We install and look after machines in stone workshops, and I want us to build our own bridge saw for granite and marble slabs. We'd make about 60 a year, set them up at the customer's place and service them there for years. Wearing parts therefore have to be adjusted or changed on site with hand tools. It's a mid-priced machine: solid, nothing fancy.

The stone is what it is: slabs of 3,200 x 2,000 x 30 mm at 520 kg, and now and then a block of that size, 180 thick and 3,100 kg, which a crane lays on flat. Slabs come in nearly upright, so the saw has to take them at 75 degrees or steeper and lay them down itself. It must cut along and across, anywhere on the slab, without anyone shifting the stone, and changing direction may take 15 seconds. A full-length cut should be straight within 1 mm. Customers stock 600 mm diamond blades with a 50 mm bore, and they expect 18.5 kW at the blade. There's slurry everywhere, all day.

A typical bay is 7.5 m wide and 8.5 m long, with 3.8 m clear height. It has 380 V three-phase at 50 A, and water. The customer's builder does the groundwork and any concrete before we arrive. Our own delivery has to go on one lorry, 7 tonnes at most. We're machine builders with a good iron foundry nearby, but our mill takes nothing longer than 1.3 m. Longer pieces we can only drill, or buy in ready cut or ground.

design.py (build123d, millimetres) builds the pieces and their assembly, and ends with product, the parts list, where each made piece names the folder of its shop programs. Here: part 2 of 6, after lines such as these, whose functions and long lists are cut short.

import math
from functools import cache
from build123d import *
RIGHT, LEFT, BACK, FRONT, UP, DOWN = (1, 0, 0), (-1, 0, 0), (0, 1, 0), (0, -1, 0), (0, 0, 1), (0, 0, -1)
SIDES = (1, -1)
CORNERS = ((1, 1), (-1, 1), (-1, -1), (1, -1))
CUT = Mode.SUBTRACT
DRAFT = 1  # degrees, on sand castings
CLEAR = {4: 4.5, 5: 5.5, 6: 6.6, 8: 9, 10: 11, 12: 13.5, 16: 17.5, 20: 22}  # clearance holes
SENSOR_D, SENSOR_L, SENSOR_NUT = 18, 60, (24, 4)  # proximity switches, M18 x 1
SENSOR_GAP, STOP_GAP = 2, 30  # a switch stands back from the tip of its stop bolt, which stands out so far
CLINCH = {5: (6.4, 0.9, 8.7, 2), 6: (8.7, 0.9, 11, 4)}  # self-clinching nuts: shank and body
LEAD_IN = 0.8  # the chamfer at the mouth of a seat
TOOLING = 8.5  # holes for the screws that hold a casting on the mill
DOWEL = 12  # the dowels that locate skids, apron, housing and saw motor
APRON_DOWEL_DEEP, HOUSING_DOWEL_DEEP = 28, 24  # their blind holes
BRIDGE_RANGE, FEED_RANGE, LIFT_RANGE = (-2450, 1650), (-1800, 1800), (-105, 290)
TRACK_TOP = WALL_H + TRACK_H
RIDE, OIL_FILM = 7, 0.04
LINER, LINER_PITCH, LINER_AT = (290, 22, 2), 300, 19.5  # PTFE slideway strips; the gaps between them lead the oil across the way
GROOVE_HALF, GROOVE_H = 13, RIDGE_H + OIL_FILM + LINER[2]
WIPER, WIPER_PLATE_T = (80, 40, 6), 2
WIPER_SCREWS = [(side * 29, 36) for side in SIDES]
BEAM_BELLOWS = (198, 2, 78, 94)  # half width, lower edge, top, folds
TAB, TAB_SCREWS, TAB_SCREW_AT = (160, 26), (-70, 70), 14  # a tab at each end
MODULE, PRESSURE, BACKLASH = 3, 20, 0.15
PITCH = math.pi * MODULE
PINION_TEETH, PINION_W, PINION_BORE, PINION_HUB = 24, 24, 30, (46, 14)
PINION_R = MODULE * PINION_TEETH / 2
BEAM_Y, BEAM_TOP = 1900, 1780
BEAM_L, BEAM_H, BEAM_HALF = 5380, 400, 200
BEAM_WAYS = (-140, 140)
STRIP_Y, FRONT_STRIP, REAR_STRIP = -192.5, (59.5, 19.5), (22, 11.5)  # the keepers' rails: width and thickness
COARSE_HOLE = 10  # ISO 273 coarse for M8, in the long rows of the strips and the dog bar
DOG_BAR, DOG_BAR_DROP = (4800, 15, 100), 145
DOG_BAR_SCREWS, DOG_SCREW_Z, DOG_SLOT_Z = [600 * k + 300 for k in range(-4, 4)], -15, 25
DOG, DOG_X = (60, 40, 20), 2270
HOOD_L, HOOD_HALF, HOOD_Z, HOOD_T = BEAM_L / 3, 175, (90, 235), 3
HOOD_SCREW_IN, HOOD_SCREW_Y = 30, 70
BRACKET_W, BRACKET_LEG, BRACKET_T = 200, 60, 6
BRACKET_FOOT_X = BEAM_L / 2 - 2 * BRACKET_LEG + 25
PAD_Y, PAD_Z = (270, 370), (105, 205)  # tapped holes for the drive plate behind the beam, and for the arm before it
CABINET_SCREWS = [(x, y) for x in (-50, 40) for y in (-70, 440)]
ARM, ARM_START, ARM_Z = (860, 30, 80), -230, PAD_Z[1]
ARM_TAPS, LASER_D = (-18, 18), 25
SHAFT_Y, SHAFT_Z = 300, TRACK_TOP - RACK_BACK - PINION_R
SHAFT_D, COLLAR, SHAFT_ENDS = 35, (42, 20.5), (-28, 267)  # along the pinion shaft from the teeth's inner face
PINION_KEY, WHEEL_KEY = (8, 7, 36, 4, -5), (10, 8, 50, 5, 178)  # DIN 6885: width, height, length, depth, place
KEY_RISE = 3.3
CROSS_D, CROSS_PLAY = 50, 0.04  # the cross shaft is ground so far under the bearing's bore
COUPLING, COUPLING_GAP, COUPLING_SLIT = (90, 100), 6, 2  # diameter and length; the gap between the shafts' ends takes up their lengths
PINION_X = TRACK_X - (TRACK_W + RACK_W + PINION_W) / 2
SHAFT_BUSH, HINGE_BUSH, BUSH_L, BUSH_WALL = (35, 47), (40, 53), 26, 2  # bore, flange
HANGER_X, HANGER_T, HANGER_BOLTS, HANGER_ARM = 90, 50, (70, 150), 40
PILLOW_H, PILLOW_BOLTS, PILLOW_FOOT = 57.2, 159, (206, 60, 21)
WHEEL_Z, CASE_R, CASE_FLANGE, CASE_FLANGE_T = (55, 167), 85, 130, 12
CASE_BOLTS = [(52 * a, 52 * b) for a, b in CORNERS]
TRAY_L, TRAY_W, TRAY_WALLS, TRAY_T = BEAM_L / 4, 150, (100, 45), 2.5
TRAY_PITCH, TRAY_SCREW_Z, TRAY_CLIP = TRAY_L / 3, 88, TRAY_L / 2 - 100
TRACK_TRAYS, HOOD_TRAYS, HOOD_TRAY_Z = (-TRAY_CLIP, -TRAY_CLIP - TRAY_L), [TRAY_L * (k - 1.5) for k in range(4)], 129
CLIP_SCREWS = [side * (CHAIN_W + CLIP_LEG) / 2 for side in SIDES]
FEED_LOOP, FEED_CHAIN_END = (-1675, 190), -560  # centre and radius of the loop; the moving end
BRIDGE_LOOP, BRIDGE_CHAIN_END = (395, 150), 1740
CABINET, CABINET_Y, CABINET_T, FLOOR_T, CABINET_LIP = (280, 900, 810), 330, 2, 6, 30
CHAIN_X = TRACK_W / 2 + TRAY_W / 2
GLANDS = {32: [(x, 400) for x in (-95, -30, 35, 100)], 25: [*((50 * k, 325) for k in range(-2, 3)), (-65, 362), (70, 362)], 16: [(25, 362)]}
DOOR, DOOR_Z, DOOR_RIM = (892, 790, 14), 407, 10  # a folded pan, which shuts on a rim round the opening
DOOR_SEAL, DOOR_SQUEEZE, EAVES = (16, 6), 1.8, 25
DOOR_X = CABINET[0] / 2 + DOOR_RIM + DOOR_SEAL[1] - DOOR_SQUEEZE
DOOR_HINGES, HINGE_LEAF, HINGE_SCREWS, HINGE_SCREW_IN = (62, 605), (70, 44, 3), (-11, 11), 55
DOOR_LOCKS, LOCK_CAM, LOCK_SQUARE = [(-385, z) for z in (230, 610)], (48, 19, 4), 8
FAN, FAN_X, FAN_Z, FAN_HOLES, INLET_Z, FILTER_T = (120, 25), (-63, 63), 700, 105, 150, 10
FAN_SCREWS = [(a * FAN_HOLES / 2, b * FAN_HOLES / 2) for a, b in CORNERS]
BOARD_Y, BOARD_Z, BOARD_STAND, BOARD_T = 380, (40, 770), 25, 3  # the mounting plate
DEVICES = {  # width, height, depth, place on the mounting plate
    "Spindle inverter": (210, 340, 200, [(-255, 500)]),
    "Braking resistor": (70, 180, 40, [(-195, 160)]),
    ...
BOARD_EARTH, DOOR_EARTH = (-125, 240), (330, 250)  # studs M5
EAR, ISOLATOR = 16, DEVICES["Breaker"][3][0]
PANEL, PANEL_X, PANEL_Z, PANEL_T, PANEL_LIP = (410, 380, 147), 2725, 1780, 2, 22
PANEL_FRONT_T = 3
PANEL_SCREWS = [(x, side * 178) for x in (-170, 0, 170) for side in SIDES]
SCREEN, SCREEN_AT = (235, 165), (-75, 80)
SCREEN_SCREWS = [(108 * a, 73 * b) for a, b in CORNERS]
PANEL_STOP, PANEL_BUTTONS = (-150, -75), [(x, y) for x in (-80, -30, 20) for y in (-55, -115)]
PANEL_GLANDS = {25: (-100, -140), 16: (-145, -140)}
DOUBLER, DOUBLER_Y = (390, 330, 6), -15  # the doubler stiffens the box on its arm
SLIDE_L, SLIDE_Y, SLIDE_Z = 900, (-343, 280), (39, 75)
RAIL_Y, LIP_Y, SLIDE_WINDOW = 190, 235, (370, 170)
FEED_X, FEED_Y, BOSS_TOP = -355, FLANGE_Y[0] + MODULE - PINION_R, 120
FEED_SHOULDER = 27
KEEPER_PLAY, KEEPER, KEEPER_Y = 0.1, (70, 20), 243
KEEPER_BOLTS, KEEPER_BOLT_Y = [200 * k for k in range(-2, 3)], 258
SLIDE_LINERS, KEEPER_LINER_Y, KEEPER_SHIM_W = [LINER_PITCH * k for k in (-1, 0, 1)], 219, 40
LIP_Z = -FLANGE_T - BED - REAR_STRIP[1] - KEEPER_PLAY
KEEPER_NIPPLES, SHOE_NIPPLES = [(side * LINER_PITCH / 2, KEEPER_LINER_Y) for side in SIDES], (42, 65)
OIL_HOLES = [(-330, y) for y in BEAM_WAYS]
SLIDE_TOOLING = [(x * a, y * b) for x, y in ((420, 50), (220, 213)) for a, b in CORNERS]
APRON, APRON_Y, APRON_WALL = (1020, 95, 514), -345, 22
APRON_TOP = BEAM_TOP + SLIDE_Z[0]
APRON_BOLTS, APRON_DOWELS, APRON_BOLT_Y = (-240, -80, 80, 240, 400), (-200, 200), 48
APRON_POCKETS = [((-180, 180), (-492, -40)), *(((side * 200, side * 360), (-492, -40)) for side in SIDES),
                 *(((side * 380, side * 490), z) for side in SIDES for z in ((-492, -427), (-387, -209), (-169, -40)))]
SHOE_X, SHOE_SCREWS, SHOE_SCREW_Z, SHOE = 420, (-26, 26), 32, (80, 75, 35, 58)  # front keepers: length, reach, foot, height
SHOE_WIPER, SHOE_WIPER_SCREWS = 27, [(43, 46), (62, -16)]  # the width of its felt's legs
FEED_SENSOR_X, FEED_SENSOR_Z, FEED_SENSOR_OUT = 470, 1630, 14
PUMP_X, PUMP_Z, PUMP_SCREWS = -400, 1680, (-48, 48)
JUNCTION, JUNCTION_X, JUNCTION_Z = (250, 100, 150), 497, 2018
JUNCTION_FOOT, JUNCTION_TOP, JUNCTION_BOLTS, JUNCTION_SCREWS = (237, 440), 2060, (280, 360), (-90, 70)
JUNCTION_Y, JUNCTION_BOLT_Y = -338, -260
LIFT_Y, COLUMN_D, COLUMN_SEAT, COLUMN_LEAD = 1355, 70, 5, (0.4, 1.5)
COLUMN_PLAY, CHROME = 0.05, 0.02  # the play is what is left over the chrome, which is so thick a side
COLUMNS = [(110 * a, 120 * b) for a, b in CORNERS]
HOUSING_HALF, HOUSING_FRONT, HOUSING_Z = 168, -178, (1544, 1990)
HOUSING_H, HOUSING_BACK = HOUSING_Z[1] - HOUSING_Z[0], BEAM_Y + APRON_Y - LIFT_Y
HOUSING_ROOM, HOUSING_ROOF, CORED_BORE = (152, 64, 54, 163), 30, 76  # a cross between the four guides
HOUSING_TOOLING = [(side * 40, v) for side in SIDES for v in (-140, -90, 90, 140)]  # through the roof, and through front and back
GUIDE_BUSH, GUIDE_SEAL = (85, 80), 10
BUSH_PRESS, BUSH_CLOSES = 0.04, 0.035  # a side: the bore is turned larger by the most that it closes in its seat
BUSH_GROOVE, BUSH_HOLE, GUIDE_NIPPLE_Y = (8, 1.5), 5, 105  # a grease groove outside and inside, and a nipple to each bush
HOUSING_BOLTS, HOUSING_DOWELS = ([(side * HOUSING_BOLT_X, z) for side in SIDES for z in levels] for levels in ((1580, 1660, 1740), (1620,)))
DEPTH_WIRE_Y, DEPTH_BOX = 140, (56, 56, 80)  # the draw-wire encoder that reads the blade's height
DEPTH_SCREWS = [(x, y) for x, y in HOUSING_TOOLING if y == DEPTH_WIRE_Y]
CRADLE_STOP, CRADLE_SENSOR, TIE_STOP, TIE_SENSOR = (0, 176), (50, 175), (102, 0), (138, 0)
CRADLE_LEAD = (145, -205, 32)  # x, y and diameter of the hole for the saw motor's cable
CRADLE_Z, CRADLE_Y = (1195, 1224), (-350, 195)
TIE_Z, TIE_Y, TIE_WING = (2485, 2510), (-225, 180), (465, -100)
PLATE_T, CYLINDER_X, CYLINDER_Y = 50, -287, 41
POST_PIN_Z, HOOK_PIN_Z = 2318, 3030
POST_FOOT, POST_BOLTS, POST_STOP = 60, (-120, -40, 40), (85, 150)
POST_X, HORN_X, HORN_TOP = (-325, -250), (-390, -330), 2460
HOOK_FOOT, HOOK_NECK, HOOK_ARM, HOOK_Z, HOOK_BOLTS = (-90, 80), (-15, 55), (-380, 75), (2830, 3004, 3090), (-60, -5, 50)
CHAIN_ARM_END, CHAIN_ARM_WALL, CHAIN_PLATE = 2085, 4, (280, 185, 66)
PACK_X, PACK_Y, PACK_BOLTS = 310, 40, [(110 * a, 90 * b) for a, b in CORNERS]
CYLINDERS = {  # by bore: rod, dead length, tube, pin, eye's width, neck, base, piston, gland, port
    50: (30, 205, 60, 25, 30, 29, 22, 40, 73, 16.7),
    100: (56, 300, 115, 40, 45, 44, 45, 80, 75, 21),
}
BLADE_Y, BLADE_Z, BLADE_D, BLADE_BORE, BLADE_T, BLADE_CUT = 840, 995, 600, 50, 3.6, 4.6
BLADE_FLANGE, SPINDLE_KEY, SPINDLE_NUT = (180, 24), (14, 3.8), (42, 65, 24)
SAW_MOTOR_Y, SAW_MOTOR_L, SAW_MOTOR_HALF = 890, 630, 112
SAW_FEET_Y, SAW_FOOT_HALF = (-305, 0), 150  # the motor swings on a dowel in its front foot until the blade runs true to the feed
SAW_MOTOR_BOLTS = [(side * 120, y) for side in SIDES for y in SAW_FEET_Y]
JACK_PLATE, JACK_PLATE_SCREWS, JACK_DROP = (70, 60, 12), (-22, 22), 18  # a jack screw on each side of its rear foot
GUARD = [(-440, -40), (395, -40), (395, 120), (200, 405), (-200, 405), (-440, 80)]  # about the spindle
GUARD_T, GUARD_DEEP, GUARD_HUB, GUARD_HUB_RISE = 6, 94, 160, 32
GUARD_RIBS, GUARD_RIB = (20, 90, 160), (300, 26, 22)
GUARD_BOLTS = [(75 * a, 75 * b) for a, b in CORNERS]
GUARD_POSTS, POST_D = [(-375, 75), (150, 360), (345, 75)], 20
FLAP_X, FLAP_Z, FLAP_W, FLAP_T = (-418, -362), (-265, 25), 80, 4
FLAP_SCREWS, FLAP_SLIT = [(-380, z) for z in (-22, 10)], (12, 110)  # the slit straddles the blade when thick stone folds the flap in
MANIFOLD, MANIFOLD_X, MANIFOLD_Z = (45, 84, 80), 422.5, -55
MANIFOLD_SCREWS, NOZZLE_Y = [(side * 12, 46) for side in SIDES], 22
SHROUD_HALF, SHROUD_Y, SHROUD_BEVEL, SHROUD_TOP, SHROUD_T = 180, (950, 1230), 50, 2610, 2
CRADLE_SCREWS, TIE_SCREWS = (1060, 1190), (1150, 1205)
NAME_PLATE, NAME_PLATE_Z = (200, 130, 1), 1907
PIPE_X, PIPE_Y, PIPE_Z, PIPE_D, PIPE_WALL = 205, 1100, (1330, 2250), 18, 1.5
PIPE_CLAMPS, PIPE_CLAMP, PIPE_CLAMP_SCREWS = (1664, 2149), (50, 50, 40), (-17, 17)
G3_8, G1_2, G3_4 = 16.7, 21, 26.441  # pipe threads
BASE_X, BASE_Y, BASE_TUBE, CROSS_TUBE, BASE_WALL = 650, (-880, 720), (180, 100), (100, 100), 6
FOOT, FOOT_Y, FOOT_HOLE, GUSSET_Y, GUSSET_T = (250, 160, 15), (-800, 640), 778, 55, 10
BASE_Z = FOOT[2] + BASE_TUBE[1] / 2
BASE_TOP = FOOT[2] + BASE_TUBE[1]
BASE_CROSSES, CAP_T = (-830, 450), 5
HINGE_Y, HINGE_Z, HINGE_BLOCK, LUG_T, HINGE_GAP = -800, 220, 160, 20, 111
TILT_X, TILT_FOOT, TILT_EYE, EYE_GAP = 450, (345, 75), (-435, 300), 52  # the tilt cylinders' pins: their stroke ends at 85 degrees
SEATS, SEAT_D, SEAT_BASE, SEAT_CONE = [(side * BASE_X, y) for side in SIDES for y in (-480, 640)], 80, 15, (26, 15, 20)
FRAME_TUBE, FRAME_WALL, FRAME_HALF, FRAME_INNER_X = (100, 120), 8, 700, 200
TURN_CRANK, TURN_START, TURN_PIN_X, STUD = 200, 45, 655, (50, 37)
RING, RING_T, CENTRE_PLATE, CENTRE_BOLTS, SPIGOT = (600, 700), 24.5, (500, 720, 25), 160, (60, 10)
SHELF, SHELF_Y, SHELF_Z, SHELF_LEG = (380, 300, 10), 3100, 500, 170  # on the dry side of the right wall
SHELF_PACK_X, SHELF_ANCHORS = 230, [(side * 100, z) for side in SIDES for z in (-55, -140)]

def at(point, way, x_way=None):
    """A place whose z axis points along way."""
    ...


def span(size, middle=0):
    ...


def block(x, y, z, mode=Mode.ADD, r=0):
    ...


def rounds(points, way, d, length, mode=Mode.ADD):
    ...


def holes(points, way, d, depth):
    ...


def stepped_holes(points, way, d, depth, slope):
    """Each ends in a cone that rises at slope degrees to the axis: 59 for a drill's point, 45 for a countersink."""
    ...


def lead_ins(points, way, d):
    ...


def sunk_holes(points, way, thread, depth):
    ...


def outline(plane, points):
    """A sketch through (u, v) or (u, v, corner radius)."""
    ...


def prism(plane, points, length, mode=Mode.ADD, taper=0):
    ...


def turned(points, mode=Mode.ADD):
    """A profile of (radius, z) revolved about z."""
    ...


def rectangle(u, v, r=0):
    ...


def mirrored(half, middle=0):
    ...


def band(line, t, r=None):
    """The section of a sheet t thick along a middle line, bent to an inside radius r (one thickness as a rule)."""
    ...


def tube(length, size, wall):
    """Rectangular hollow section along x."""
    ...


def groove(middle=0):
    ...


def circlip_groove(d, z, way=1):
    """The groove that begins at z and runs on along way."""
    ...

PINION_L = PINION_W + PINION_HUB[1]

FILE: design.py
def make_pinion():
    angle, bore = math.radians(PRESSURE), PINION_BORE / 2
    base, root, tip = PINION_R * math.cos(angle), PINION_R - 1.25 * MODULE, PINION_R + MODULE

    def flank(r, middle, side):
        roll = math.acos(min(base / r, 1))
        a = middle + side * ((PITCH / 2 - BACKLASH) / (2 * PINION_R) + math.tan(angle) - angle - math.tan(roll) + roll)
        return r * math.cos(a), r * math.sin(a)

    radii, step = [base + (tip - base) * (k / 5) ** 1.5 for k in range(6)], 2 * math.pi / PINION_TEETH
    with BuildPart() as pinion:
        with BuildSketch():
            with BuildLine():
                for middle in (k * step for k in range(PINION_TEETH)):
                    for side in SIDES:
                        Line(flank(root, middle, side), flank(base, middle, side))
                        Spline(*[flank(r, middle, side) for r in radii])
                    RadiusArc(flank(tip, middle, 1), flank(tip, middle, -1), tip)
                    RadiusArc(flank(root, middle + step, -1), flank(root, middle, 1), root)
            make_face()
        extrude(amount=PINION_W)
        rounds([(0, 0, PINION_W)], UP, *PINION_HUB)
        turned([(0, 0), (bore + LEAD_IN, 0), (bore, LEAD_IN), (bore, PINION_L - LEAD_IN), (bore + LEAD_IN, PINION_L), (0, PINION_L)], CUT)
        block((0, bore + KEY_RISE), span(PINION_KEY[0]), (0, PINION_L), CUT)
    return pinion.part


CROSS_HALF = PINION_X - SHAFT_ENDS[1] - COUPLING_GAP


def make_cross_shaft():
    with BuildPart() as shaft:
        rounds([(-CROSS_HALF, 0, 0)], RIGHT, CROSS_D - CROSS_PLAY, 2 * CROSS_HALF)
    return shaft.part


HANGER_TOP = BEAM_TOP - BEAM_H - SHAFT_Z


def make_shaft_hanger():
    """About the cross shaft; x runs toward the back."""
    face, top, reach = -PILLOW_H, HANGER_TOP, HANGER_BOLTS[0] - SHAFT_Y - 30
    back, under, half = face - HANGER_ARM, top - HANGER_ARM, PILLOW_FOOT[0] / 2 + 7
    with BuildPart() as hanger:
        prism(Plane.XY.offset(-HANGER_T / 2), [(face, -half), (face, half), (back, half), (back, top - 8, 6), (back - 20, top - 8, 6), (back - 20, top),
                                               (reach, top), (reach, under), (back, under, 15), (back, -half)], HANGER_T)
        holes([(face, side * PILLOW_BOLTS / 2, 0) for side in SIDES], LEFT, 16, HANGER_ARM)
        holes([(y - SHAFT_Y, top, 0) for y in HANGER_BOLTS], FRONT, CLEAR[12], HANGER_ARM)
    return hanger.part


def make_hood():
    """A third of the fixed hood, which carries the chain's tray; the slide and its bellows run under it."""
    t, (low, high), y = HOOD_T, HOOD_Z, HOOD_HALF - HOOD_T / 2
    with BuildPart() as hood:
        prism(Plane.YZ.offset(-HOOD_L / 2), band([(-y, low), (-y, high - t / 2), (y, high - t / 2), (y, low)], t), HOOD_L)
        holes([(a * (HOOD_L / 2 - HOOD_SCREW_IN), b * HOOD_SCREW_Y, high) for a, b in CORNERS], DOWN, CLEAR[6], t)
        holes([(TRAY_PITCH * (k - 1.5), HOOD_HALF, HOOD_TRAY_Z + TRAY_SCREW_Z) for k in range(4)], FRONT, CLINCH[6][0], t)
    return hood.part


def make_hood_bracket():
    """The origin is at the beam's end."""
    t, leg, top = BRACKET_T, BRACKET_LEG, HOOD_Z[1] - HOOD_T
    with BuildPart() as bracket:
        prism(Plane.XZ.offset(-BRACKET_W / 2), band([(-2 * leg, t / 2), (-leg, t / 2), (-leg, top - t / 2), (0, top - t / 2)], t), BRACKET_W)
        holes([(BRACKET_FOOT_X - BEAM_L / 2, side * HOOD_SCREW_Y, 0) for side in SIDES], UP, CLEAR[10], t)
        holes([(-HOOD_SCREW_IN, side * HOOD_SCREW_Y, top) for side in SIDES], DOWN, 6, t)
        holes([(-leg - t / 2, y, BEAM_BELLOWS[2] + TAB_SCREW_AT) for y in TAB_SCREWS], RIGHT, 6, t)
    return bracket.part


DOG_LIP = 3


def dog_bar_section():
    _, t, h = DOG_BAR
    slot = [(-t, 4.1), (DOG_LIP - t, 4.1), (DOG_LIP - t, 7.5), (DOG_LIP + 8 - t, 7.5)]  # T-slot 8
    return [(0, -h / 2), (0, h / 2), (2 - t, h / 2), (-t, h / 2 - 2), *((y, DOG_SLOT_Z + z) for y, z in slot), *((y, DOG_SLOT_Z - z) for y, z in reversed(slot)),
            (-t, 2 - h / 2), (2 - t, -h / 2)]


def make_dog_bar():
    with BuildPart() as bar:
        prism(Plane.YZ.offset(-DOG_BAR[0] / 2), dog_bar_section(), DOG_BAR[0])
        holes([(x, 0, DOG_SCREW_Z) for x in DOG_BAR_SCREWS], FRONT, COARSE_HOLE, DOG_BAR[1])
    return bar.part


def make_dog():
    with BuildPart() as dog:
        block(span(DOG[0]), span(DOG[1]), (0, DOG[2]))
        sunk_holes([(0, 0, DOG[2])], DOWN, 8, DOG[2])
    return dog.part


ARM_END = BEAM_Y + ARM_START - ARM[0]


def make_arm():
    """Along x from its free end. The left one carries the laser, the right one the panel."""
    length, t, h = ARM
    with BuildPart() as arm:
        block((0, length), span(t), span(h))
        holes([(BEAM_Y - y - ARM_END, -t / 2, 0) for y in PAD_Y], BACK, CLEAR[16], t)
        holes([(BLADE_Y - ARM_END, -t / 2, 0)], BACK, LASER_D, t)  # in the blade's plane
        holes([(BLADE_Y - ARM_END, 0, h / 2)], DOWN, 6, h / 2)
        holes([(0, 0, z) for z in ARM_TAPS], RIGHT, 10, 18)
    return arm.part


PANEL_BOLTS = [(BEAM_L / 2 - ARM[1] / 2 - PANEL_X, TRACK_TOP + ARM_Z + z - PANEL_Z) for z in ARM_TAPS]


def make_panel_box():
    """Its back lies on z = 0."""
    (w, h, depth), t = PANEL, PANEL_T
    x, y, top = (w - t) / 2, (h - t) / 2, depth - t / 2
    with BuildPart() as box:
        prism(Plane.YZ.offset(2 * t - w / 2), band([(PANEL_LIP - h / 2, top), (-y, top), (-y, t / 2), (y, t / 2), (y, top), (h / 2 - PANEL_LIP, top)], t), w - 4 * t)
        prism(Plane.XZ.offset(2 * t - h / 2), band([(-x, depth), (-x, t / 2), (x, t / 2), (x, depth)], t), h - 4 * t)
        holes([(x, y, depth) for x, y in PANEL_SCREWS], DOWN, CLINCH[5][0], t)
        holes([(x, y, 0) for x, y in PANEL_BOLTS], UP, CLEAR[10], t)
        for d, place in PANEL_GLANDS.items():
            holes([(*place, 0)], UP, d + 1, t)
    return box.part


def make_panel_doubler():
    w, h, t = DOUBLER
    with BuildPart() as doubler:
        prism(Plane.XY, rectangle(span(w), span(h, DOUBLER_Y), 10), t)
        holes([(x, y, 0) for x, y in PANEL_BOLTS], UP, CLEAR[10], t)
        for d, place in PANEL_GLANDS.items():
            holes([(*place, 0)], UP, d, t)
    return doubler.part


def make_panel_front():
    t = PANEL_FRONT_T
    with BuildPart() as front:
        prism(Plane.XY, rectangle(span(PANEL[0]), span(PANEL[1]), 4), t)
        prism(Plane.XY, rectangle(span(SCREEN[0] - 35, SCREEN_AT[0]), span(SCREEN[1] - 35, SCREEN_AT[1]), 3), t, CUT)
        holes([(SCREEN_AT[0] + x, SCREEN_AT[1] + y, 0) for x, y in SCREEN_SCREWS], UP, CLINCH[5][0], t)
        holes([(x, y, 0) for x, y in PANEL_SCREWS], UP, CLEAR[5], t)
        holes([(x, y, 0) for x, y in (PANEL_STOP, *PANEL_BUTTONS)], UP, 22.3, t)
    return front.part


CHAIN_EAR_Y = BRIDGE_CHAIN_END - BEAM_Y - CABINET_Y


def make_cabinet_floor():
    """Its ear at the front carries the moving end of the bridge's chain."""
    x, y, (near, far) = CABINET[0] / 2, CABINET[1] / 2, span(TRAY_W, CHAIN_X)
    with BuildPart() as floor:
        prism(Plane.XY, [(-x, -y), (near, -y, 5), (near, CHAIN_EAR_Y - 35, 10), (far, CHAIN_EAR_Y - 35, 10), (far, CHAIN_EAR_Y + 60, 10), (x, CHAIN_EAR_Y + 160, 10),
                         (x, y), (-x, y)], FLOOR_T)
        holes([(a, b - CABINET_Y, 0) for a, b in CABINET_SCREWS], UP, CLEAR[10], FLOOR_T)
        holes([(CHAIN_X + a, CHAIN_EAR_Y, 0) for a in CLIP_SCREWS], UP, CLEAR[6], FLOOR_T)
        for d, places in GLANDS.items():
            holes([(a, b, 0) for a, b in places], UP, d, FLOOR_T)
    return floor.part


def make_cabinet_shell():
    (w, length, h), t = CABINET, CABINET_T
    x, y, lip, rim = (w - t) / 2, (length - t) / 2, (length + t) / 2 - CABINET_LIP, w / 2 + DOOR_RIM
    with BuildPart() as shell:
        prism(Plane.XY.offset(FLOOR_T), band([(rim, -lip), (x, -lip), (x, -y), (-x, -y), (-x, y), (x, y), (x, lip), (rim, lip)], t), h - FLOOR_T - t)
        for z in ((0, FLOOR_T + CABINET_LIP - t), (h - CABINET_LIP, h)):
            block((x - t, rim), span(2 * lip + 3 * t), z, CUT)
        holes([(DOOR_X + t - HINGE_SCREW_IN, length / 2, z + up) for z in DOOR_HINGES for up in HINGE_SCREWS], FRONT, CLINCH[5][0], t)
        holes([(fan + a, length / 2, z + b) for z in (FAN_Z, INLET_Z) for fan in FAN_X for a, b in FAN_SCREWS], FRONT, CLEAR[4], t)
        with BuildSketch(Plane.XZ.offset(-length / 2)):  # air slots in the back wall
            with Locations(*[(fan, z) for z in (FAN_Z, INLET_Z) for fan in FAN_X]):
                with GridLocations(0, 12, 1, 8):
                    SlotOverall(90, 8)
        extrude(amount=t, mode=CUT)
    return shell.part


OPENING_Y, OPENING_Z = CABINET[1] - 2 * CABINET_LIP, CABINET[2] - CABINET_T - FLOOR_T - 2 * CABINET_LIP


def make_cabinet_sill():
    """It carries the rim along the opening's foot and head, where it is the gutter; the origin is its outer edge on the floor"""
    t, lip = CABINET_T, CABINET_LIP - CABINET_T / 2
    with BuildPart() as sill:
        prism(Plane.XZ.offset(-OPENING_Y / 2), band([(-t / 2, 0), (-t / 2, lip), (DOOR_RIM, lip)], t), OPENING_Y)
        block((-t, 0), span(OPENING_Y + 4 * t), (0, CABINET_LIP - 2 * t))
    return sill.part


def make_cabinet_roof():
    """Its eaves stand out over the door."""
    with BuildPart() as roof:
        prism(Plane.XY, rectangle((-CABINET[0] / 2, CABINET[0] / 2 + EAVES), span(CABINET[1]), 2 * CABINET_T), CABINET_T)
    return roof.part


def make_cabinet_door():
    """On the outer side, with its inner face on z = 0"""
    (w, h, deep), t = DOOR, CABINET_T
    with BuildPart() as door:
        for plane, ends, length in ((Plane.YZ.offset(2 * t - w / 2), span(h - t, DOOR_Z), w), (Plane.XZ.offset(2 * t - h / 2 - DOOR_Z), span(w - t), h)):
            prism(plane, band([(ends[0], t - deep), (ends[0], t / 2), (ends[1], t / 2), (ends[1], t - deep)], t), length - 4 * t)
        holes([(CABINET[1] / 2 - HINGE_SCREW_IN, z + up, 0) for z in DOOR_HINGES for up in HINGE_SCREWS], UP, CLINCH[5][0], t)
        holes([(y, z, 0) for y, z in (ISOLATOR, *DOOR_LOCKS)], UP, 22.3, t)
        holes([(*DOOR_EARTH, 0)], UP, 5, t)
    return door.part


def device_screws(name):
    _, h, _, places = DEVICES[name]
    return [(y, z + side * (h + EAR) / 2) for y, z in places for side in SIDES]


def make_mounting_plate():
    """A hat section whose brims are spot-welded to the cabinet's inner wall at z = 0."""
    t, y, top = BOARD_T, BOARD_Y, BOARD_STAND - BOARD_T / 2
    with BuildPart() as plate:
        prism(Plane.XZ.offset(-BOARD_Z[1]), band([(-y - 30, t / 2), (-y, t / 2), (-y, top), (y, top), (y, t / 2), (y + 30, t / 2)], t), BOARD_Z[1] - BOARD_Z[0])
        holes([(a, b, BOARD_STAND) for name in DEVICES for a, b in device_screws(name)], DOWN, CLINCH[5][0], t)
        holes([(*BOARD_EARTH, BOARD_STAND)], DOWN, 5, t)
    return plate.part


# Carriage

def slide_casting(length=SLIDE_L):
    (front, back), (under, top) = SLIDE_Y, SLIDE_Z
    with BuildPart() as slide:
        prism(Plane.YZ.offset(-length / 2), [(front, top), (front + 1, under), (-RAIL_Y - 1, under, 5), (-RAIL_Y, RIDE), (RAIL_Y, RIDE), (RAIL_Y + 1, under, 5),
                                             (LIP_Y, under, 5), (LIP_Y + 2, LIP_Z), (back - 2.5, LIP_Z), (back, top)], length)
        for side in SIDES:
            prism(Plane.XY.offset(-10), rectangle(span(SLIDE_WINDOW[0], side * (SLIDE_WINDOW[0] / 2 + 25)), span(SLIDE_WINDOW[1]), 30), top + 10, CUT, taper=2)
        prism(Plane.XY.offset(top), rectangle(span(CASE_FLANGE + 2, FEED_X), span(CASE_FLANGE + 2, FEED_Y), 10), BOSS_TOP - top, taper=DRAFT)
        fillet([e for e in slide.edges().filter_by_position(Axis.Z, top, top) if abs(e.center().X - FEED_X) < 68 and abs(e.center().Y - FEED_Y) < 68], 3)
    return slide.part


BUSH_SEAT = FEED_SHOULDER + COLLAR[1] + 0.5 + BUSH_WALL


def make_slide():
    under, top = SLIDE_Z
    with BuildPart() as slide:
        add(slide_casting())
        for y in BEAM_WAYS:
            prism(Plane.YZ.offset(-SLIDE_L / 2), groove(y), SLIDE_L, CUT)
        holes([(FEED_X, FEED_Y, under)], UP, SHAFT_D + 2 * BUSH_WALL, BOSS_TOP - under)
        holes([(FEED_X, FEED_Y, under)], UP, 50, BUSH_SEAT - under)
        lead_ins([(FEED_X, FEED_Y, BUSH_SEAT)], UP, SHAFT_D + 2 * BUSH_WALL)
        holes([(FEED_X + x, FEED_Y + y, BOSS_TOP) for x, y in CASE_BOLTS], DOWN, 10, 22)
        sunk_holes([(x, APRON_Y + APRON_BOLT_Y, top) for x in APRON_BOLTS], DOWN, 16, top - under)
        holes([(x, APRON_Y + APRON_BOLT_Y, top) for x in APRON_DOWELS], DOWN, DOWEL, top - under)
        holes([(x, JUNCTION_BOLT_Y, top) for x in JUNCTION_BOLTS], DOWN, 10, 18)
        holes([(x, KEEPER_BOLT_Y, LIP_Z) for x in KEEPER_BOLTS], UP, 12, 28)
        holes([(x, y, top) for x, y in OIL_HOLES], DOWN, 6.5, top - GROOVE_H)
        holes([(x, y, top) for x, y in SLIDE_TOOLING], DOWN, TOOLING, top - RIDE)
        for side in SIDES:
            holes([(side * SLIDE_L / 2, y + u, z) for y in BEAM_WAYS for u, z in WIPER_SCREWS], (-side, 0, 0), 6, 12)
            holes([(side * (SLIDE_L / 2 - TAB_SCREW_AT), y, top) for y in TAB_SCREWS], DOWN, 6, 12)
    return slide.part


def grease_ways(points, length):
    """Up from the seat of a nipple, M10 x 1."""
    holes(points, UP, 5.5, length)
    holes(points, UP, 10, 10)


def make_rear_keeper():
    with BuildPart() as keeper:
        block(span(SLIDE_L), span(KEEPER[0]), (-KEEPER[1], 0))
        holes([(x, KEEPER_BOLT_Y - KEEPER_Y, 0) for x in KEEPER_BOLTS], DOWN, CLEAR[12], KEEPER[1])
        grease_ways([(x, y - KEEPER_Y, -KEEPER[1]) for x, y in KEEPER_NIPPLES], KEEPER[1])
    return keeper.part


def make_keeper_shim():
    """It sets the rear keeper's play; layers of 0.05 are peeled off it as the liners wear"""
    with BuildPart() as shim:
        prism(Plane.XY, rectangle(span(SLIDE_L), span(KEEPER_SHIM_W), 3), LINER[2])
        holes([(x, 0, 0) for x in KEEPER_BOLTS], UP, CLEAR[12], LINER[2])
    return shim.part


def apron_casting():
    """Its top edge stands proud until it is milled."""
    w, depth, h = APRON
    with BuildPart() as apron:
        prism(Plane.XZ.reverse(), [(x, -z, *r) for x, z, *r in rectangle(span(w), (-h, 5), 15)], depth, taper=DRAFT)
        for x, z in (*APRON_POCKETS, (span(100, FEED_X), (-70, 40))):  # the last one is the pinion's room
            with BuildPart(mode=CUT) as pocket:
                prism(Plane.XZ.offset(-depth - 5), rectangle(x, z, 15), depth + 5 - APRON_WALL, taper=1.5)
                fillet(pocket.edges().group_by(Axis.Y)[0], 5)
    return apron.part


SHOE_Z = BEAM_TOP - BEAM_H - APRON_TOP


def make_apron():
    w, depth, _ = APRON
    with BuildPart() as apron:
        add(apron_casting())
        block(span(w), (0, depth), (0, 10), CUT)
        holes([(x, APRON_BOLT_Y, 0) for x in APRON_BOLTS], DOWN, 16, 30)
        holes([(x, APRON_BOLT_Y, 0) for x in APRON_DOWELS], DOWN, DOWEL, APRON_DOWEL_DEEP)
        holes([(x, 0, z - APRON_TOP) for x, z in HOUSING_BOLTS], BACK, CLEAR[16], APRON_WALL)
        holes([(x, 0, z - APRON_TOP) for x, z in HOUSING_DOWELS], BACK, DOWEL, APRON_WALL)
        jacks = [(side * SHOE_X, 0, SHOE_Z + SHOE_SCREW_Z) for side in SIDES]
        holes([(x, depth, z) for x, _, z in jacks], FRONT, 12, depth)
        stepped_holes(jacks, BACK, 14, depth - 25, 59)
        holes([(side * SHOE_X + x, 0, SHOE_Z + SHOE_SCREW_Z) for side in SIDES for x in SHOE_SCREWS], BACK, CLEAR[12], depth)
        sensors = [(side * FEED_SENSOR_X, 0, FEED_SENSOR_Z - APRON_TOP) for side in SIDES]
        holes([(x, depth, z) for x, _, z in sensors], FRONT, SENSOR_D, depth)
        stepped_holes(sensors, BACK, 22, depth - 30, 59)
        holes([(PUMP_X + x, 0, PUMP_Z - APRON_TOP + 25) for x in PUMP_SCREWS], BACK, 6, 14)
    return apron.part


SHOE_FACE = STRIP_Y - KEEPER_PLAY - APRON_Y - APRON[1]


def make_front_keeper():
    """It is scraped to bear on the front strip's face and under its edge; a jack screw between its two bolts sets the head plumb and takes up wear.
    The origin is on the apron's back, level with the beam's underside."""
    length, reach, foot, h = SHOE
    with BuildPart() as keeper:
        prism(Plane.YZ.offset(-length / 2), [(0, -foot), (reach, -foot), (reach, -KEEPER_PLAY), (SHOE_FACE, -KEEPER_PLAY), (SHOE_FACE, h), (0, h)], length)
        holes([(x, 0, SHOE_SCREW_Z) for x in SHOE_SCREWS], BACK, 12, 28)
        grease_ways([(0, SHOE_NIPPLES[1], -foot)], foot)
        grease_ways([(0, SHOE_NIPPLES[0], -foot)], foot + 5)
        holes([(0, SHOE_FACE, 4)], FRONT, 5, SHOE_FACE - SHOE_NIPPLES[0] + 4)
        for side in SIDES:
            holes([(side * length / 2, y, z) for y, z in SHOE_WIPER_SCREWS], (-side, 0, 0), 6, 10)
    return keeper.part


def keeper_wiper_blank(t, gap):
    """An angle round the front strip's lower edge, on each end of a front keeper"""
    (_, reach, _, h), face = SHOE, SHOE_FACE + KEEPER_PLAY
    with BuildPart() as blank:
        prism(Plane.XY, [(face - SHOE_WIPER, -SHOE_WIPER, 4), (reach, -SHOE_WIPER), (reach, -gap), (face - gap, -gap), (face - gap, h), (face - SHOE_WIPER, h)], t)
        holes([(x, y, 0) for x, y in SHOE_WIPER_SCREWS], UP, CLEAR[6], t)
    return blank.part


def make_keeper_wiper():
    return keeper_wiper_blank(WIPER[2], -1)


def make_keeper_wiper_plate():
    return keeper_wiper_blank(WIPER_PLATE_T, 2)


HOUSING_PAD, HOUSING_PAD_STOCK = 100, 5.9


def housing_body():
    """Parted at half its height. The two pads on its back stand proud until they are milled."""
    x, back = HOUSING_HALF, HOUSING_BACK + HOUSING_PAD_STOCK
    plan = mirrored([(x, HOUSING_FRONT, 58), (x, back, 10), (HOUSING_PAD + 12, back, 10), (HOUSING_PAD, HOUSING_BACK - 2, 10)])
    with BuildPart() as body:
        extrude(outline(Plane.XY.offset(HOUSING_H / 2), plan), HOUSING_H / 2, both=True, taper=DRAFT)
    return body.part


def housing_room(below=0):
    wide, waist, narrow, long = HOUSING_ROOM
    half = [(narrow, -long, 10), (narrow, -waist, 45), (wide, -waist, 10), (wide, waist, 10), (narrow, waist, 45), (narrow, long, 10)]
    with BuildPart() as room:
        prism(Plane.XY.offset(-below), mirrored(half), HOUSING_H - HOUSING_ROOF + below)
        fillet(room.edges().group_by(Axis.Z)[-1], 5)
    return room.part


def guide_nipples():
    """On the housing's drafted sides, level with the middle of each bush; z points outward."""
    rise = (HOUSING_H - GUIDE_BUSH[1]) / 2 - GUIDE_SEAL
    return [Rot(0, 0, turn) * Pos(HOUSING_HALF, a * GUIDE_NIPPLE_Y, HOUSING_H / 2) * Rot(0, -b * DRAFT, 0) * at((0, 0, b * rise), RIGHT) for turn in (0, 180) for a, b in CORNERS]

def make_column_housing():
    seat = GUIDE_BUSH[1] + GUIDE_SEAL
    with BuildPart() as housing:
        add(housing_body())
        add(housing_room(), mode=CUT)
        block(span(2 * HOUSING_HALF), (HOUSING_BACK, HOUSING_BACK + 10), (0, HOUSING_H), CUT)
        holes([(x, y, 0) for x, y in COLUMNS], UP, CORED_BORE, HOUSING_H)
        holes([(x, y, z) for x, y in COLUMNS for z in (0, HOUSING_H - seat)], UP, GUIDE_BUSH[0], seat)
        for z, way in ((0, UP), (HOUSING_H, DOWN)):
            lead_ins([(x, y, z) for x, y in COLUMNS], way, GUIDE_BUSH[0])
        holes([(x, HOUSING_BACK, z - HOUSING_Z[0]) for x, z in HOUSING_BOLTS], FRONT, 16, 28)
        holes([(x, HOUSING_BACK, z - HOUSING_Z[0]) for x, z in HOUSING_DOWELS], FRONT, DOWEL, HOUSING_DOWEL_DEEP)
        holes([(x, 0, HOUSING_H) for x in POST_BOLTS], DOWN, 16, HOUSING_ROOF)
        holes([(x, y, HOUSING_H) for x, y in DEPTH_SCREWS], DOWN, 10, HOUSING_ROOF)
        with Locations(*guide_nipples()):
            holes([(0, 0, 0)], DOWN, 5.5, 18)
            holes([(0, 0, 0)], DOWN, 10, 7)
        holes([(x, y, HOUSING_H) for x, y in HOUSING_TOOLING], DOWN, TOOLING, HOUSING_ROOF)
        holes([(x, HOUSING_BACK, HOUSING_H / 2 + z) for x, z in HOUSING_TOOLING], FRONT, TOOLING, HOUSING_BACK - HOUSING_FRONT)
    return housing.part


def make_column_bush():
    outer, inner, length = GUIDE_BUSH[0] / 2 + BUSH_PRESS, COLUMN_D / 2 + BUSH_CLOSES, GUIDE_BUSH[1]
    with BuildPart() as bush:
        turned([(inner + 1, 0), (outer - 1, 0), (outer, 1), (outer, length - 1), (outer - 1, length), (inner + 1, length), (inner, length - 1), (inner, 1)])
        for r in (inner, outer):
            turned(rectangle(span(2 * BUSH_GROOVE[1], r), span(BUSH_GROOVE[0], length / 2)), CUT)
        holes([(-outer, 0, length / 2)], RIGHT, BUSH_HOLE, 2 * outer)
    return bush.part


POST_TOP = TIE_Z[0] + LIFT_RANGE[0] - STOP_GAP - HOUSING_Z[1]  # the tie plate's stop bolt comes down on it


def make_lift_post():
    """It stands on the housing at y = 0: its left leg takes the cylinders and the chain arm, its right leg is the lower stop."""
    pin, top = POST_PIN_Z - HOUSING_Z[1], HORN_TOP - HOUSING_Z[1]
    (left, right), (near, far) = POST_X, POST_STOP
    with BuildPart() as post:
        prism(Plane.XY.offset(-PLATE_T / 2), [(-HOUSING_HALF + 5, 0), (far, 0), (far, POST_TOP), (near, POST_TOP), (near, POST_FOOT, 12),
                                              (right + 70, POST_FOOT, 40), (right, POST_FOOT + 70, 40),
                                              (right, pin + 35, 20), (HORN_X[1], pin + 35, 10), (HORN_X[1], top), (HORN_X[0], top), (HORN_X[0], pin + 30, 20),
                                              (left, pin - 70, 40), (left, 40, 30)], PLATE_T)
        holes([(CYLINDER_X, pin, -PLATE_T / 2)], UP, CYLINDERS[50][3], PLATE_T)
        holes([(x, 0, 0) for x in POST_BOLTS], BACK, CLEAR[16], POST_FOOT)
    return post.part


CHAIN_ARM_L, CHAIN_ARM_W = CHAIN_ARM_END - LIFT_Y - PLATE_T / 2, HORN_X[1] - HORN_X[0]


def make_chain_arm():
    with BuildPart() as arm:
        tube(CHAIN_ARM_L, (CHAIN_ARM_W, CHAIN_ARM_W), CHAIN_ARM_WALL)
    return arm.part


def make_chain_plate():
    """The origin is over the chain's moving end."""
    (length, w, skirt), t = CHAIN_PLATE, BRACKET_T
    back = TRAY_W / 2 + 2 * t
    with BuildPart() as plate:
        prism(Plane.YZ.offset(HORN_X[1] - FEED_CHAIN_END - length), band([(back - w, t / 2), (back - t / 2, t / 2), (back - t / 2, t - skirt)], t), length)
        holes([(0, y, 0) for y in CLIP_SCREWS], UP, CLEAR[6], t)
    return plate.part


def make_junction_bracket():
    """The origin is under the junction box's middle, on the slide."""
    t, floor = BRACKET_T, BEAM_TOP + SLIDE_Z[1]
    (left, right), top, z = (x - JUNCTION_X for x in JUNCTION_FOOT), JUNCTION_TOP - floor, JUNCTION_Z - floor
    with BuildPart() as bracket:
        prism(Plane.YZ.offset(left), band([(t / 2, top), (t / 2, t / 2), (105, t / 2)], t), 100 - left)
        prism(Plane.XZ.offset(-110), [(left, 0), (right, 0), (right, z - 45, 10), (100, z - 45, 10), (100, top, 10), (left, top, 25)], 110, Mode.INTERSECT)
        holes([(x - JUNCTION_X, JUNCTION_BOLT_Y - JUNCTION_Y, 0) for x in JUNCTION_BOLTS], UP, CLEAR[10], t)
        holes([(x, 0, z) for x in JUNCTION_SCREWS], BACK, CLEAR[6], t)
    return bracket.part


LIFT_GRIP, HINGE_GRIP, EYE_GRIP = 2 * CYLINDER_Y + CYLINDERS[50][4] + 1, HINGE_GAP + 2 * LUG_T + 1, EYE_GAP + 2 * LUG_T + 1
CRANK_GRIP, PIN_END = CENTRE_PLATE[2] + STUD[1] + CYLINDERS[50][4] + 2, 6


def pin_profile(d, grip, play):
    r, end = (d - play) / 2, grip / 2 + PIN_END
    return [(0, -end), (r - 1, -end), (r, 1 - end), (r, end - 1), (r - 1, end), (0, end)]


def grooved_pin(d, grip, play):
    with BuildPart() as pin:
        turned(pin_profile(d, grip, play))
        for side in SIDES:
            circlip_groove(d, side * grip / 2, side)
    return pin.part


PINS = {"Lift pin": (25, LIFT_GRIP, 0.05), "Hinge pin": (40, HINGE_GRIP, 0.2), "Tilt pin": (40, EYE_GRIP, 0.2), "Crank pin": (25, CRANK_GRIP, 0)}


def make_lift_pin():
    return grooved_pin(*PINS["Lift pin"])


# Head

COLUMN_L = TIE_Z[0] - CRADLE_Z[1] + 2 * COLUMN_SEAT
PLATE_HALF = SHROUD_HALF - SHROUD_T


def column_profile():
    r, (deep, long) = (COLUMN_D - COLUMN_PLAY) / 2 - CHROME, COLUMN_LEAD
    return [(r - deep, 0), (r, long), (r, COLUMN_L - long), (r - deep, COLUMN_L)]


def make_column():
    """The four are ground to one length, and their bolts are tightened while they stand in their bushes."""
    with BuildPart() as column:
        turned([(0, 0), *column_profile(), (0, COLUMN_L)])
        holes([(0, 0, 0), (0, 0, COLUMN_L - 45)], UP, 20, 45)
    return column.part


def make_cradle():
    t = CRADLE_Z[1] - CRADLE_Z[0]
    with BuildPart() as cradle:
        prism(Plane.XY, rectangle(span(2 * PLATE_HALF), CRADLE_Y, 15), t)
        holes([(x, y, 0) for x, y in COLUMNS], UP, CLEAR[20], t)
        holes([(x, y, t) for x, y in COLUMNS], DOWN, COLUMN_D, COLUMN_SEAT)
        lead_ins([(x, y, t) for x, y in COLUMNS], DOWN, COLUMN_D)
        holes([(x, y, 0) for x, y in SAW_MOTOR_BOLTS], UP, CLEAR[16], t)
        holes([(0, SAW_FEET_Y[0], 0)], UP, DOWEL, t)
        holes([(*CRADLE_STOP, 0)], UP, 20, t)
        holes([(*CRADLE_SENSOR, 0)], UP, SENSOR_D, t)
        holes([(*CRADLE_LEAD[:2], 0)], UP, CRADLE_LEAD[2], t)
        for side in SIDES:
            holes([(side * PLATE_HALF, y - LIFT_Y, t / 2) for y in CRADLE_SCREWS], (-side, 0, 0), 6, 14)
            holes([(side * PLATE_HALF, SAW_FEET_Y[1] + y, t / 2) for y in JACK_PLATE_SCREWS], (-side, 0, 0), 8, 20)
    return cradle.part


def make_jack_plate():
    """On the cradle's edge, whose underside is y = 0."""
    (w, h, t), top = JACK_PLATE, CRADLE_Z[1] - CRADLE_Z[0]
    with BuildPart() as plate:
        prism(Plane.XY, rectangle(span(w), (top - h, top), 5), t)
        holes([(x, top / 2, 0) for x in JACK_PLATE_SCREWS], UP, CLEAR[8], t)
        holes([(0, -JACK_DROP, 0)], UP, 10, t)
    return plate.part


def make_tie_plate():
    """Its wing on the right carries the power pack."""
    t, (front, back), (wing, wing_front), x = TIE_Z[1] - TIE_Z[0], TIE_Y, TIE_WING, PLATE_HALF
    with BuildPart() as plate:
        prism(Plane.XY, [(-x, front, 15), (x, front, 15), (x, wing_front, 15), (wing, wing_front, 15), (wing, back, 15), (-x, back, 15)], t)
        holes([(x, y, 0) for x, y in COLUMNS], UP, CLEAR[20], t)
        holes([(x, y, 0) for x, y in COLUMNS], UP, COLUMN_D, COLUMN_SEAT)
        lead_ins([(x, y, 0) for x, y in COLUMNS], UP, COLUMN_D)
        holes([(x, 0, 0) for x in HOOK_BOLTS], UP, CLEAR[16], t)
        holes([(PACK_X + x, PACK_Y + y, 0) for x, y in PACK_BOLTS], UP, 10, t)
        holes([(*TIE_STOP, 0)], UP, 20, t)
        holes([(*TIE_SENSOR, 0)], UP, SENSOR_D, t)
        holes([(0, DEPTH_WIRE_Y, 0)], UP, 6, 15)
        for side in SIDES:
            holes([(side * PLATE_HALF, y - LIFT_Y, t / 2) for y in TIE_SCREWS], (-side, 0, 0), 6, 14)
    return plate.part


def make_lift_hook():
    """It stands on the tie plate at y = 0, and the cylinders push on its arm."""
    shoulder, under, top = (z - TIE_Z[1] for z in HOOK_Z)
    with BuildPart() as hook:
        prism(Plane.XY.offset(-PLATE_T / 2), [(HOOK_FOOT[0], 0), (HOOK_FOOT[1], 0), (HOOK_FOOT[1], shoulder, 10), (HOOK_NECK[1], shoulder, 10),
                                              (HOOK_NECK[1], under, 8), (HOOK_ARM[1], under, 8),
                                              (HOOK_ARM[1], top, 10), (HOOK_ARM[0], top, 10), (HOOK_ARM[0], under, 10), (HOOK_NECK[0], under, 20),
                                              (HOOK_NECK[0], shoulder, 20), (HOOK_FOOT[0], shoulder, 10)], PLATE_T)
        holes([(CYLINDER_X, HOOK_PIN_Z - TIE_Z[1], -PLATE_T / 2)], UP, CYLINDERS[50][3], PLATE_T)
        holes([(x, 0, 0) for x in HOOK_BOLTS], BACK, 16, 30)
    return hook.part


SHROUD_SCREWS = [(y, sum(CRADLE_Z) / 2) for y in CRADLE_SCREWS] + [(y, sum(TIE_Z) / 2) for y in TIE_SCREWS]


def make_front_cover():
    """The origin is the middle of its lower front edge."""
    t, depth, low = SHROUD_T, SHROUD_Y[1] - SHROUD_Y[0], CRADLE_Z[0]
    x = SHROUD_HALF - t / 2
    with BuildPart() as cover:
        prism(Plane.XY, band(mirrored([(x, depth), (x, t / 2 + SHROUD_BEVEL), (x - SHROUD_BEVEL, t / 2)]), t), SHROUD_TOP - low)
        for side in SIDES:
            holes([(side * SHROUD_HALF, y - SHROUD_Y[0], z - low) for y, z in SHROUD_SCREWS], (-side, 0, 0), CLEAR[6], t)
        holes([(SHROUD_HALF, PIPE_Y + y - SHROUD_Y[0], z - low) for y in PIPE_CLAMP_SCREWS for z in PIPE_CLAMPS], LEFT, CLEAR[6], t)
    return cover.part


def make_name_plate():
    with BuildPart() as plate:
        prism(Plane.XY, rectangle(span(NAME_PLATE[0]), span(NAME_PLATE[1]), 5), NAME_PLATE[2])
    return plate.part


FLANGE_RELIEF, FLANGE_HUB, FLANGE_RIM = (75, 1.5), 45, 20
TOMMY_HOLE = (12, 25)  # for the bar that holds the spindle while the nut is turned


def make_blade_flange():
    """It grips the blade at z = 0 with its rim only."""
    r, t, bore, (inner, relief) = BLADE_FLANGE[0] / 2, BLADE_FLANGE[1], BLADE_BORE / 2, FLANGE_RELIEF
    with BuildPart() as flange:
        turned([(bore, relief), (inner - relief, relief), (inner, 0), (r, 0), (r, FLANGE_RIM), (FLANGE_HUB, t), (bore, t)])
        block((0, bore + SPINDLE_KEY[1]), span(SPINDLE_KEY[0]), (0, t), CUT)
        with PolarLocations(r, 4):
            holes([(0, 0, FLANGE_RIM / 2)], LEFT, *TOMMY_HOLE)
    return flange.part


def make_guard_back():
    """About the spindle. Its tongue is screwed to the motor, and its ear carries the manifold."""
    (left, low), (right, _), *upper = GUARD
    ear = MANIFOLD_X + MANIFOLD[0] / 2
    with BuildPart() as back:
        prism(Plane.XY, [(left, low, 10), (-135, low, 10), (-100, -100, 10), (100, -100, 10), (135, low, 10), (right, low, 5), (right, low + 15, 5),
                         (ear, low + 15, 5), (ear, 15, 5), (right, 40, 10),
                         *((x, y, 25) for x, y in upper)], GUARD_T)
        holes([(0, 0, 0)], UP, 80, GUARD_T)
        holes([(x, y, 0) for x, y in GUARD_BOLTS], UP, CLEAR[10], GUARD_T)
        holes([(x, y, 0) for x, y in GUARD_POSTS], UP, CLEAR[8], GUARD_T)
        holes([(x, y, 0) for x, y in FLAP_SCREWS], UP, 6, GUARD_T)
        holes([(MANIFOLD_X + x, MANIFOLD_Z + y, 0) for x, y in MANIFOLD_SCREWS], UP, CLEAR[6], GUARD_T)
    return back.part


def guard_room():
    t, deep, r, crown = GUARD_T, GUARD_DEEP, GUARD_HUB / 2, GUARD_DEEP + GUARD_HUB_RISE
    (left, _), (right, _), *upper = GUARD
    with BuildPart() as room:
        extrude(offset(outline(Plane.XY, [(left, -150), (right, -150), *((x, y, 25) for x, y in upper)]), -t, mode=Mode.PRIVATE), deep - t, taper=2)
        fillet(room.edges().group_by(Axis.Z)[-1], 5)
        turned([(0, deep - 2 * t), (r - t, deep - 2 * t), (r - t - 2, crown - t, 5), (0, crown - t)])
    return room.part


def guard_body():
    t, deep, r, low = GUARD_T, GUARD_DEEP, GUARD_HUB / 2, GUARD[0][1]
    crown, (reach, wide, high) = deep + GUARD_HUB_RISE, GUARD_RIB
    with BuildPart() as guard:
        prism(Plane.XY, [(x, y, 10 if y == low else 25) for x, y in GUARD], deep, taper=2)
        fillet([e for e in guard.edges().group_by(Axis.Z)[-1] if e.center().Y > low + 12], 6)
        turned([(0, deep - t), (r, deep - t), (r - 2, crown, 8), (0, crown)])
        for angle in GUARD_RIBS:
            sections = [outline(Plane.YZ.offset(x), mirrored([(w / 2, deep - 1), (1.5, deep + h)])) for x, w, h in ((r - 5, wide, high), (reach, 7, 1))]
            loft([Rot(0, 0, angle) * section for section in sections])
    return guard.part


def make_guard_shell():
    """About the spindle, with its rim on z = 0."""
    with BuildPart() as guard:
        add(guard_body())
        add(guard_room(), mode=CUT)
        holes([(x, y, GUARD_DEEP) for x, y in GUARD_POSTS], DOWN, CLEAR[8], GUARD_T)
    return guard.part


def make_guard_post():
    length = GUARD_DEEP - GUARD_T
    with BuildPart() as post:
        rounds([(0, 0, 0)], UP, POST_D, length)
        holes([(0, 0, 0), (0, 0, length - 18)], UP, 8, 18)
    return post.part


def make_splash_flap():
    """About the spindle, on the guard's back at z = 0; it catches what the blade throws to the left."""
    t, (left, right) = FLAP_T, FLAP_X
    with BuildPart() as flap:
        prism(Plane.XZ.offset(-FLAP_Z[1]), band([(right, t / 2), (left + t / 2, t / 2), (left + t / 2, FLAP_W - t / 2), (right - 30, FLAP_W - t / 2)], t, 2 * t), FLAP_Z[1] - FLAP_Z[0])
        holes([(x, y, 0) for x, y in FLAP_SCREWS], UP, CLEAR[6], t)
        prism(Plane.YZ.offset(left), rectangle(span(2 * FLAP_SLIT[1], FLAP_Z[0]), span(FLAP_SLIT[0], SAW_MOTOR_Y - GUARD_T - BLADE_Y), 5), t, CUT)
    return flap.part


def make_water_pipe():
    with BuildPart() as pipe:
        turned(rectangle((PIPE_D / 2 - PIPE_WALL, PIPE_D / 2), (0, PIPE_Z[1] - PIPE_Z[0])))
    return pipe.part


def make_pipe_clamp():
    w, depth, h = PIPE_CLAMP
    with BuildPart() as clamp:
        block(span(w), span(depth), span(h))
        holes([(0, 0, -h / 2)], UP, PIPE_D + 0.5, h)
        holes([(0, -depth / 2, 0)], BACK, 8, depth / 2)
        holes([(-w / 2, y, 0) for y in PIPE_CLAMP_SCREWS], RIGHT, 6, 12)
    return clamp.part


MANIFOLD_PORTS = [SAW_MOTOR_Y - GUARD_T - BLADE_Y + side * NOZZLE_Y for side in SIDES]


def make_manifold():
    """Water comes in at the back (z = 0), and leaves to the left on each side of the blade."""
    w, depth, h = MANIFOLD
    with BuildPart() as manifold:
        block(span(w), (-20, h - 20), (0, depth))
        holes([(0, 0, 0)], UP, 19, depth - 10)
        holes([(0, 0, 0)], UP, G3_4, 16)
        holes([(-w / 2, 0, z) for z in MANIFOLD_PORTS], RIGHT, 12, w / 2)
        holes([(-w / 2, 0, z) for z in MANIFOLD_PORTS], RIGHT, G3_8, 7)
        holes([(x, y, 0) for x, y in MANIFOLD_SCREWS], UP, 6, 14)
    return manifold.part


# Table base, a weldment. Lugs and hinge blocks are bored first, and welded on while a ground bar through their eyes holds them in line; their pins have 0.2 of play

BASE_L, BASE_INSIDE = BASE_Y[1] - BASE_Y[0], BASE_X - BASE_TUBE[0] / 2
VENT = 8


def vented_tube(length, size, wall):
    with BuildPart() as member:
        tube(length, size, wall)
        holes([(0, 0, -size[1] / 2)], UP, VENT + 0.5, wall)  # lets the air out while it is welded shut
    return member.part


def tube_cap(size, wall):
    with BuildPart() as cap:
        prism(Plane.XY, rectangle(span(size[0] - wall), span(size[1] - wall), 1.5 * wall), CAP_T)
    return cap.part


def make_base_side():
    return vented_tube(BASE_L, BASE_TUBE, BASE_WALL)


def make_base_cross():
    return vented_tube(2 * BASE_INSIDE, CROSS_TUBE, BASE_WALL)


def make_base_cap():
    return tube_cap(BASE_TUBE, BASE_WALL)


def make_foot():
    with BuildPart() as foot:
        prism(Plane.XY, rectangle((0, FOOT[0]), span(FOOT[1]), 8), FOOT[2])
        holes([(FOOT_HOLE - BASE_INSIDE, 0, 0)], UP, CLEAR[20], FOOT[2])
    return foot.part


def make_pack_shelf():
    """It carries the table's power pack; the origin is on the wall's face, level with its top"""
    reach, w, t = SHELF
    with BuildPart() as shelf:
        prism(Plane.XZ.offset(-w / 2), band([(t / 2, -SHELF_LEG), (t / 2, -t / 2), (reach, -t / 2)], t, 1.6 * t), w)
        holes([(SHELF_PACK_X + x, y, 0) for x, y in PACK_BOLTS], DOWN, 10, t)
        holes([(0, y, z) for y, z in SHELF_ANCHORS], RIGHT, CLEAR[12], t)
    return shelf.part


def make_gusset():
    reach, high = FOOT[0] - BASE_TUBE[0] - 4, BASE_TUBE[1] - 2 * BASE_WALL
    with BuildPart() as gusset:
        prism(Plane.XY.offset(-GUSSET_T / 2), [(0, 0), (reach, 0), (reach, 10), (10, high), (0, high)], GUSSET_T)
    return gusset.part


def make_hinge_lug():
    foot = BASE_TOP - HINGE_Z
    with BuildPart() as lug:
        prism(Plane.XY.offset(-LUG_T / 2), [(-75, foot), (95, foot), (38, 45, 40), (-42, 45, 40)], LUG_T)
        holes([(0, 0, -LUG_T / 2)], UP, PINS["Hinge pin"][0], LUG_T)
    return lug.part


LUG_R = 40


def make_cylinder_lug():
    back, (low, high) = BASE_CROSSES[1] - CROSS_TUBE[0] / 2 - TILT_FOOT[0], span(CROSS_TUBE[1] - 4 * BASE_WALL, BASE_Z - TILT_FOOT[1])
    with BuildPart() as lug:
        prism(Plane.XY.offset(-LUG_T / 2), [(back, low), (back, high), (30, LUG_R, 20), (-LUG_R, LUG_R, LUG_R - 2), (-LUG_R, -LUG_R, LUG_R - 2)], LUG_T)
        holes([(0, 0, -LUG_T / 2)], UP, PINS["Tilt pin"][0], LUG_T)
    return lug.part


SEAT_H, SEAT_PLAY = HINGE_Z - FRAME_TUBE[1] / 2 - BASE_TOP, 0.3


def make_seat_cone():
    foot, tip, h = SEAT_CONE
    with BuildPart() as cone:
        turned([(0, 0), (SEAT_D / 2, 0), (SEAT_D / 2, SEAT_BASE), (foot, SEAT_BASE), (tip, SEAT_BASE + h), (0, SEAT_BASE + h)])
    return cone.part
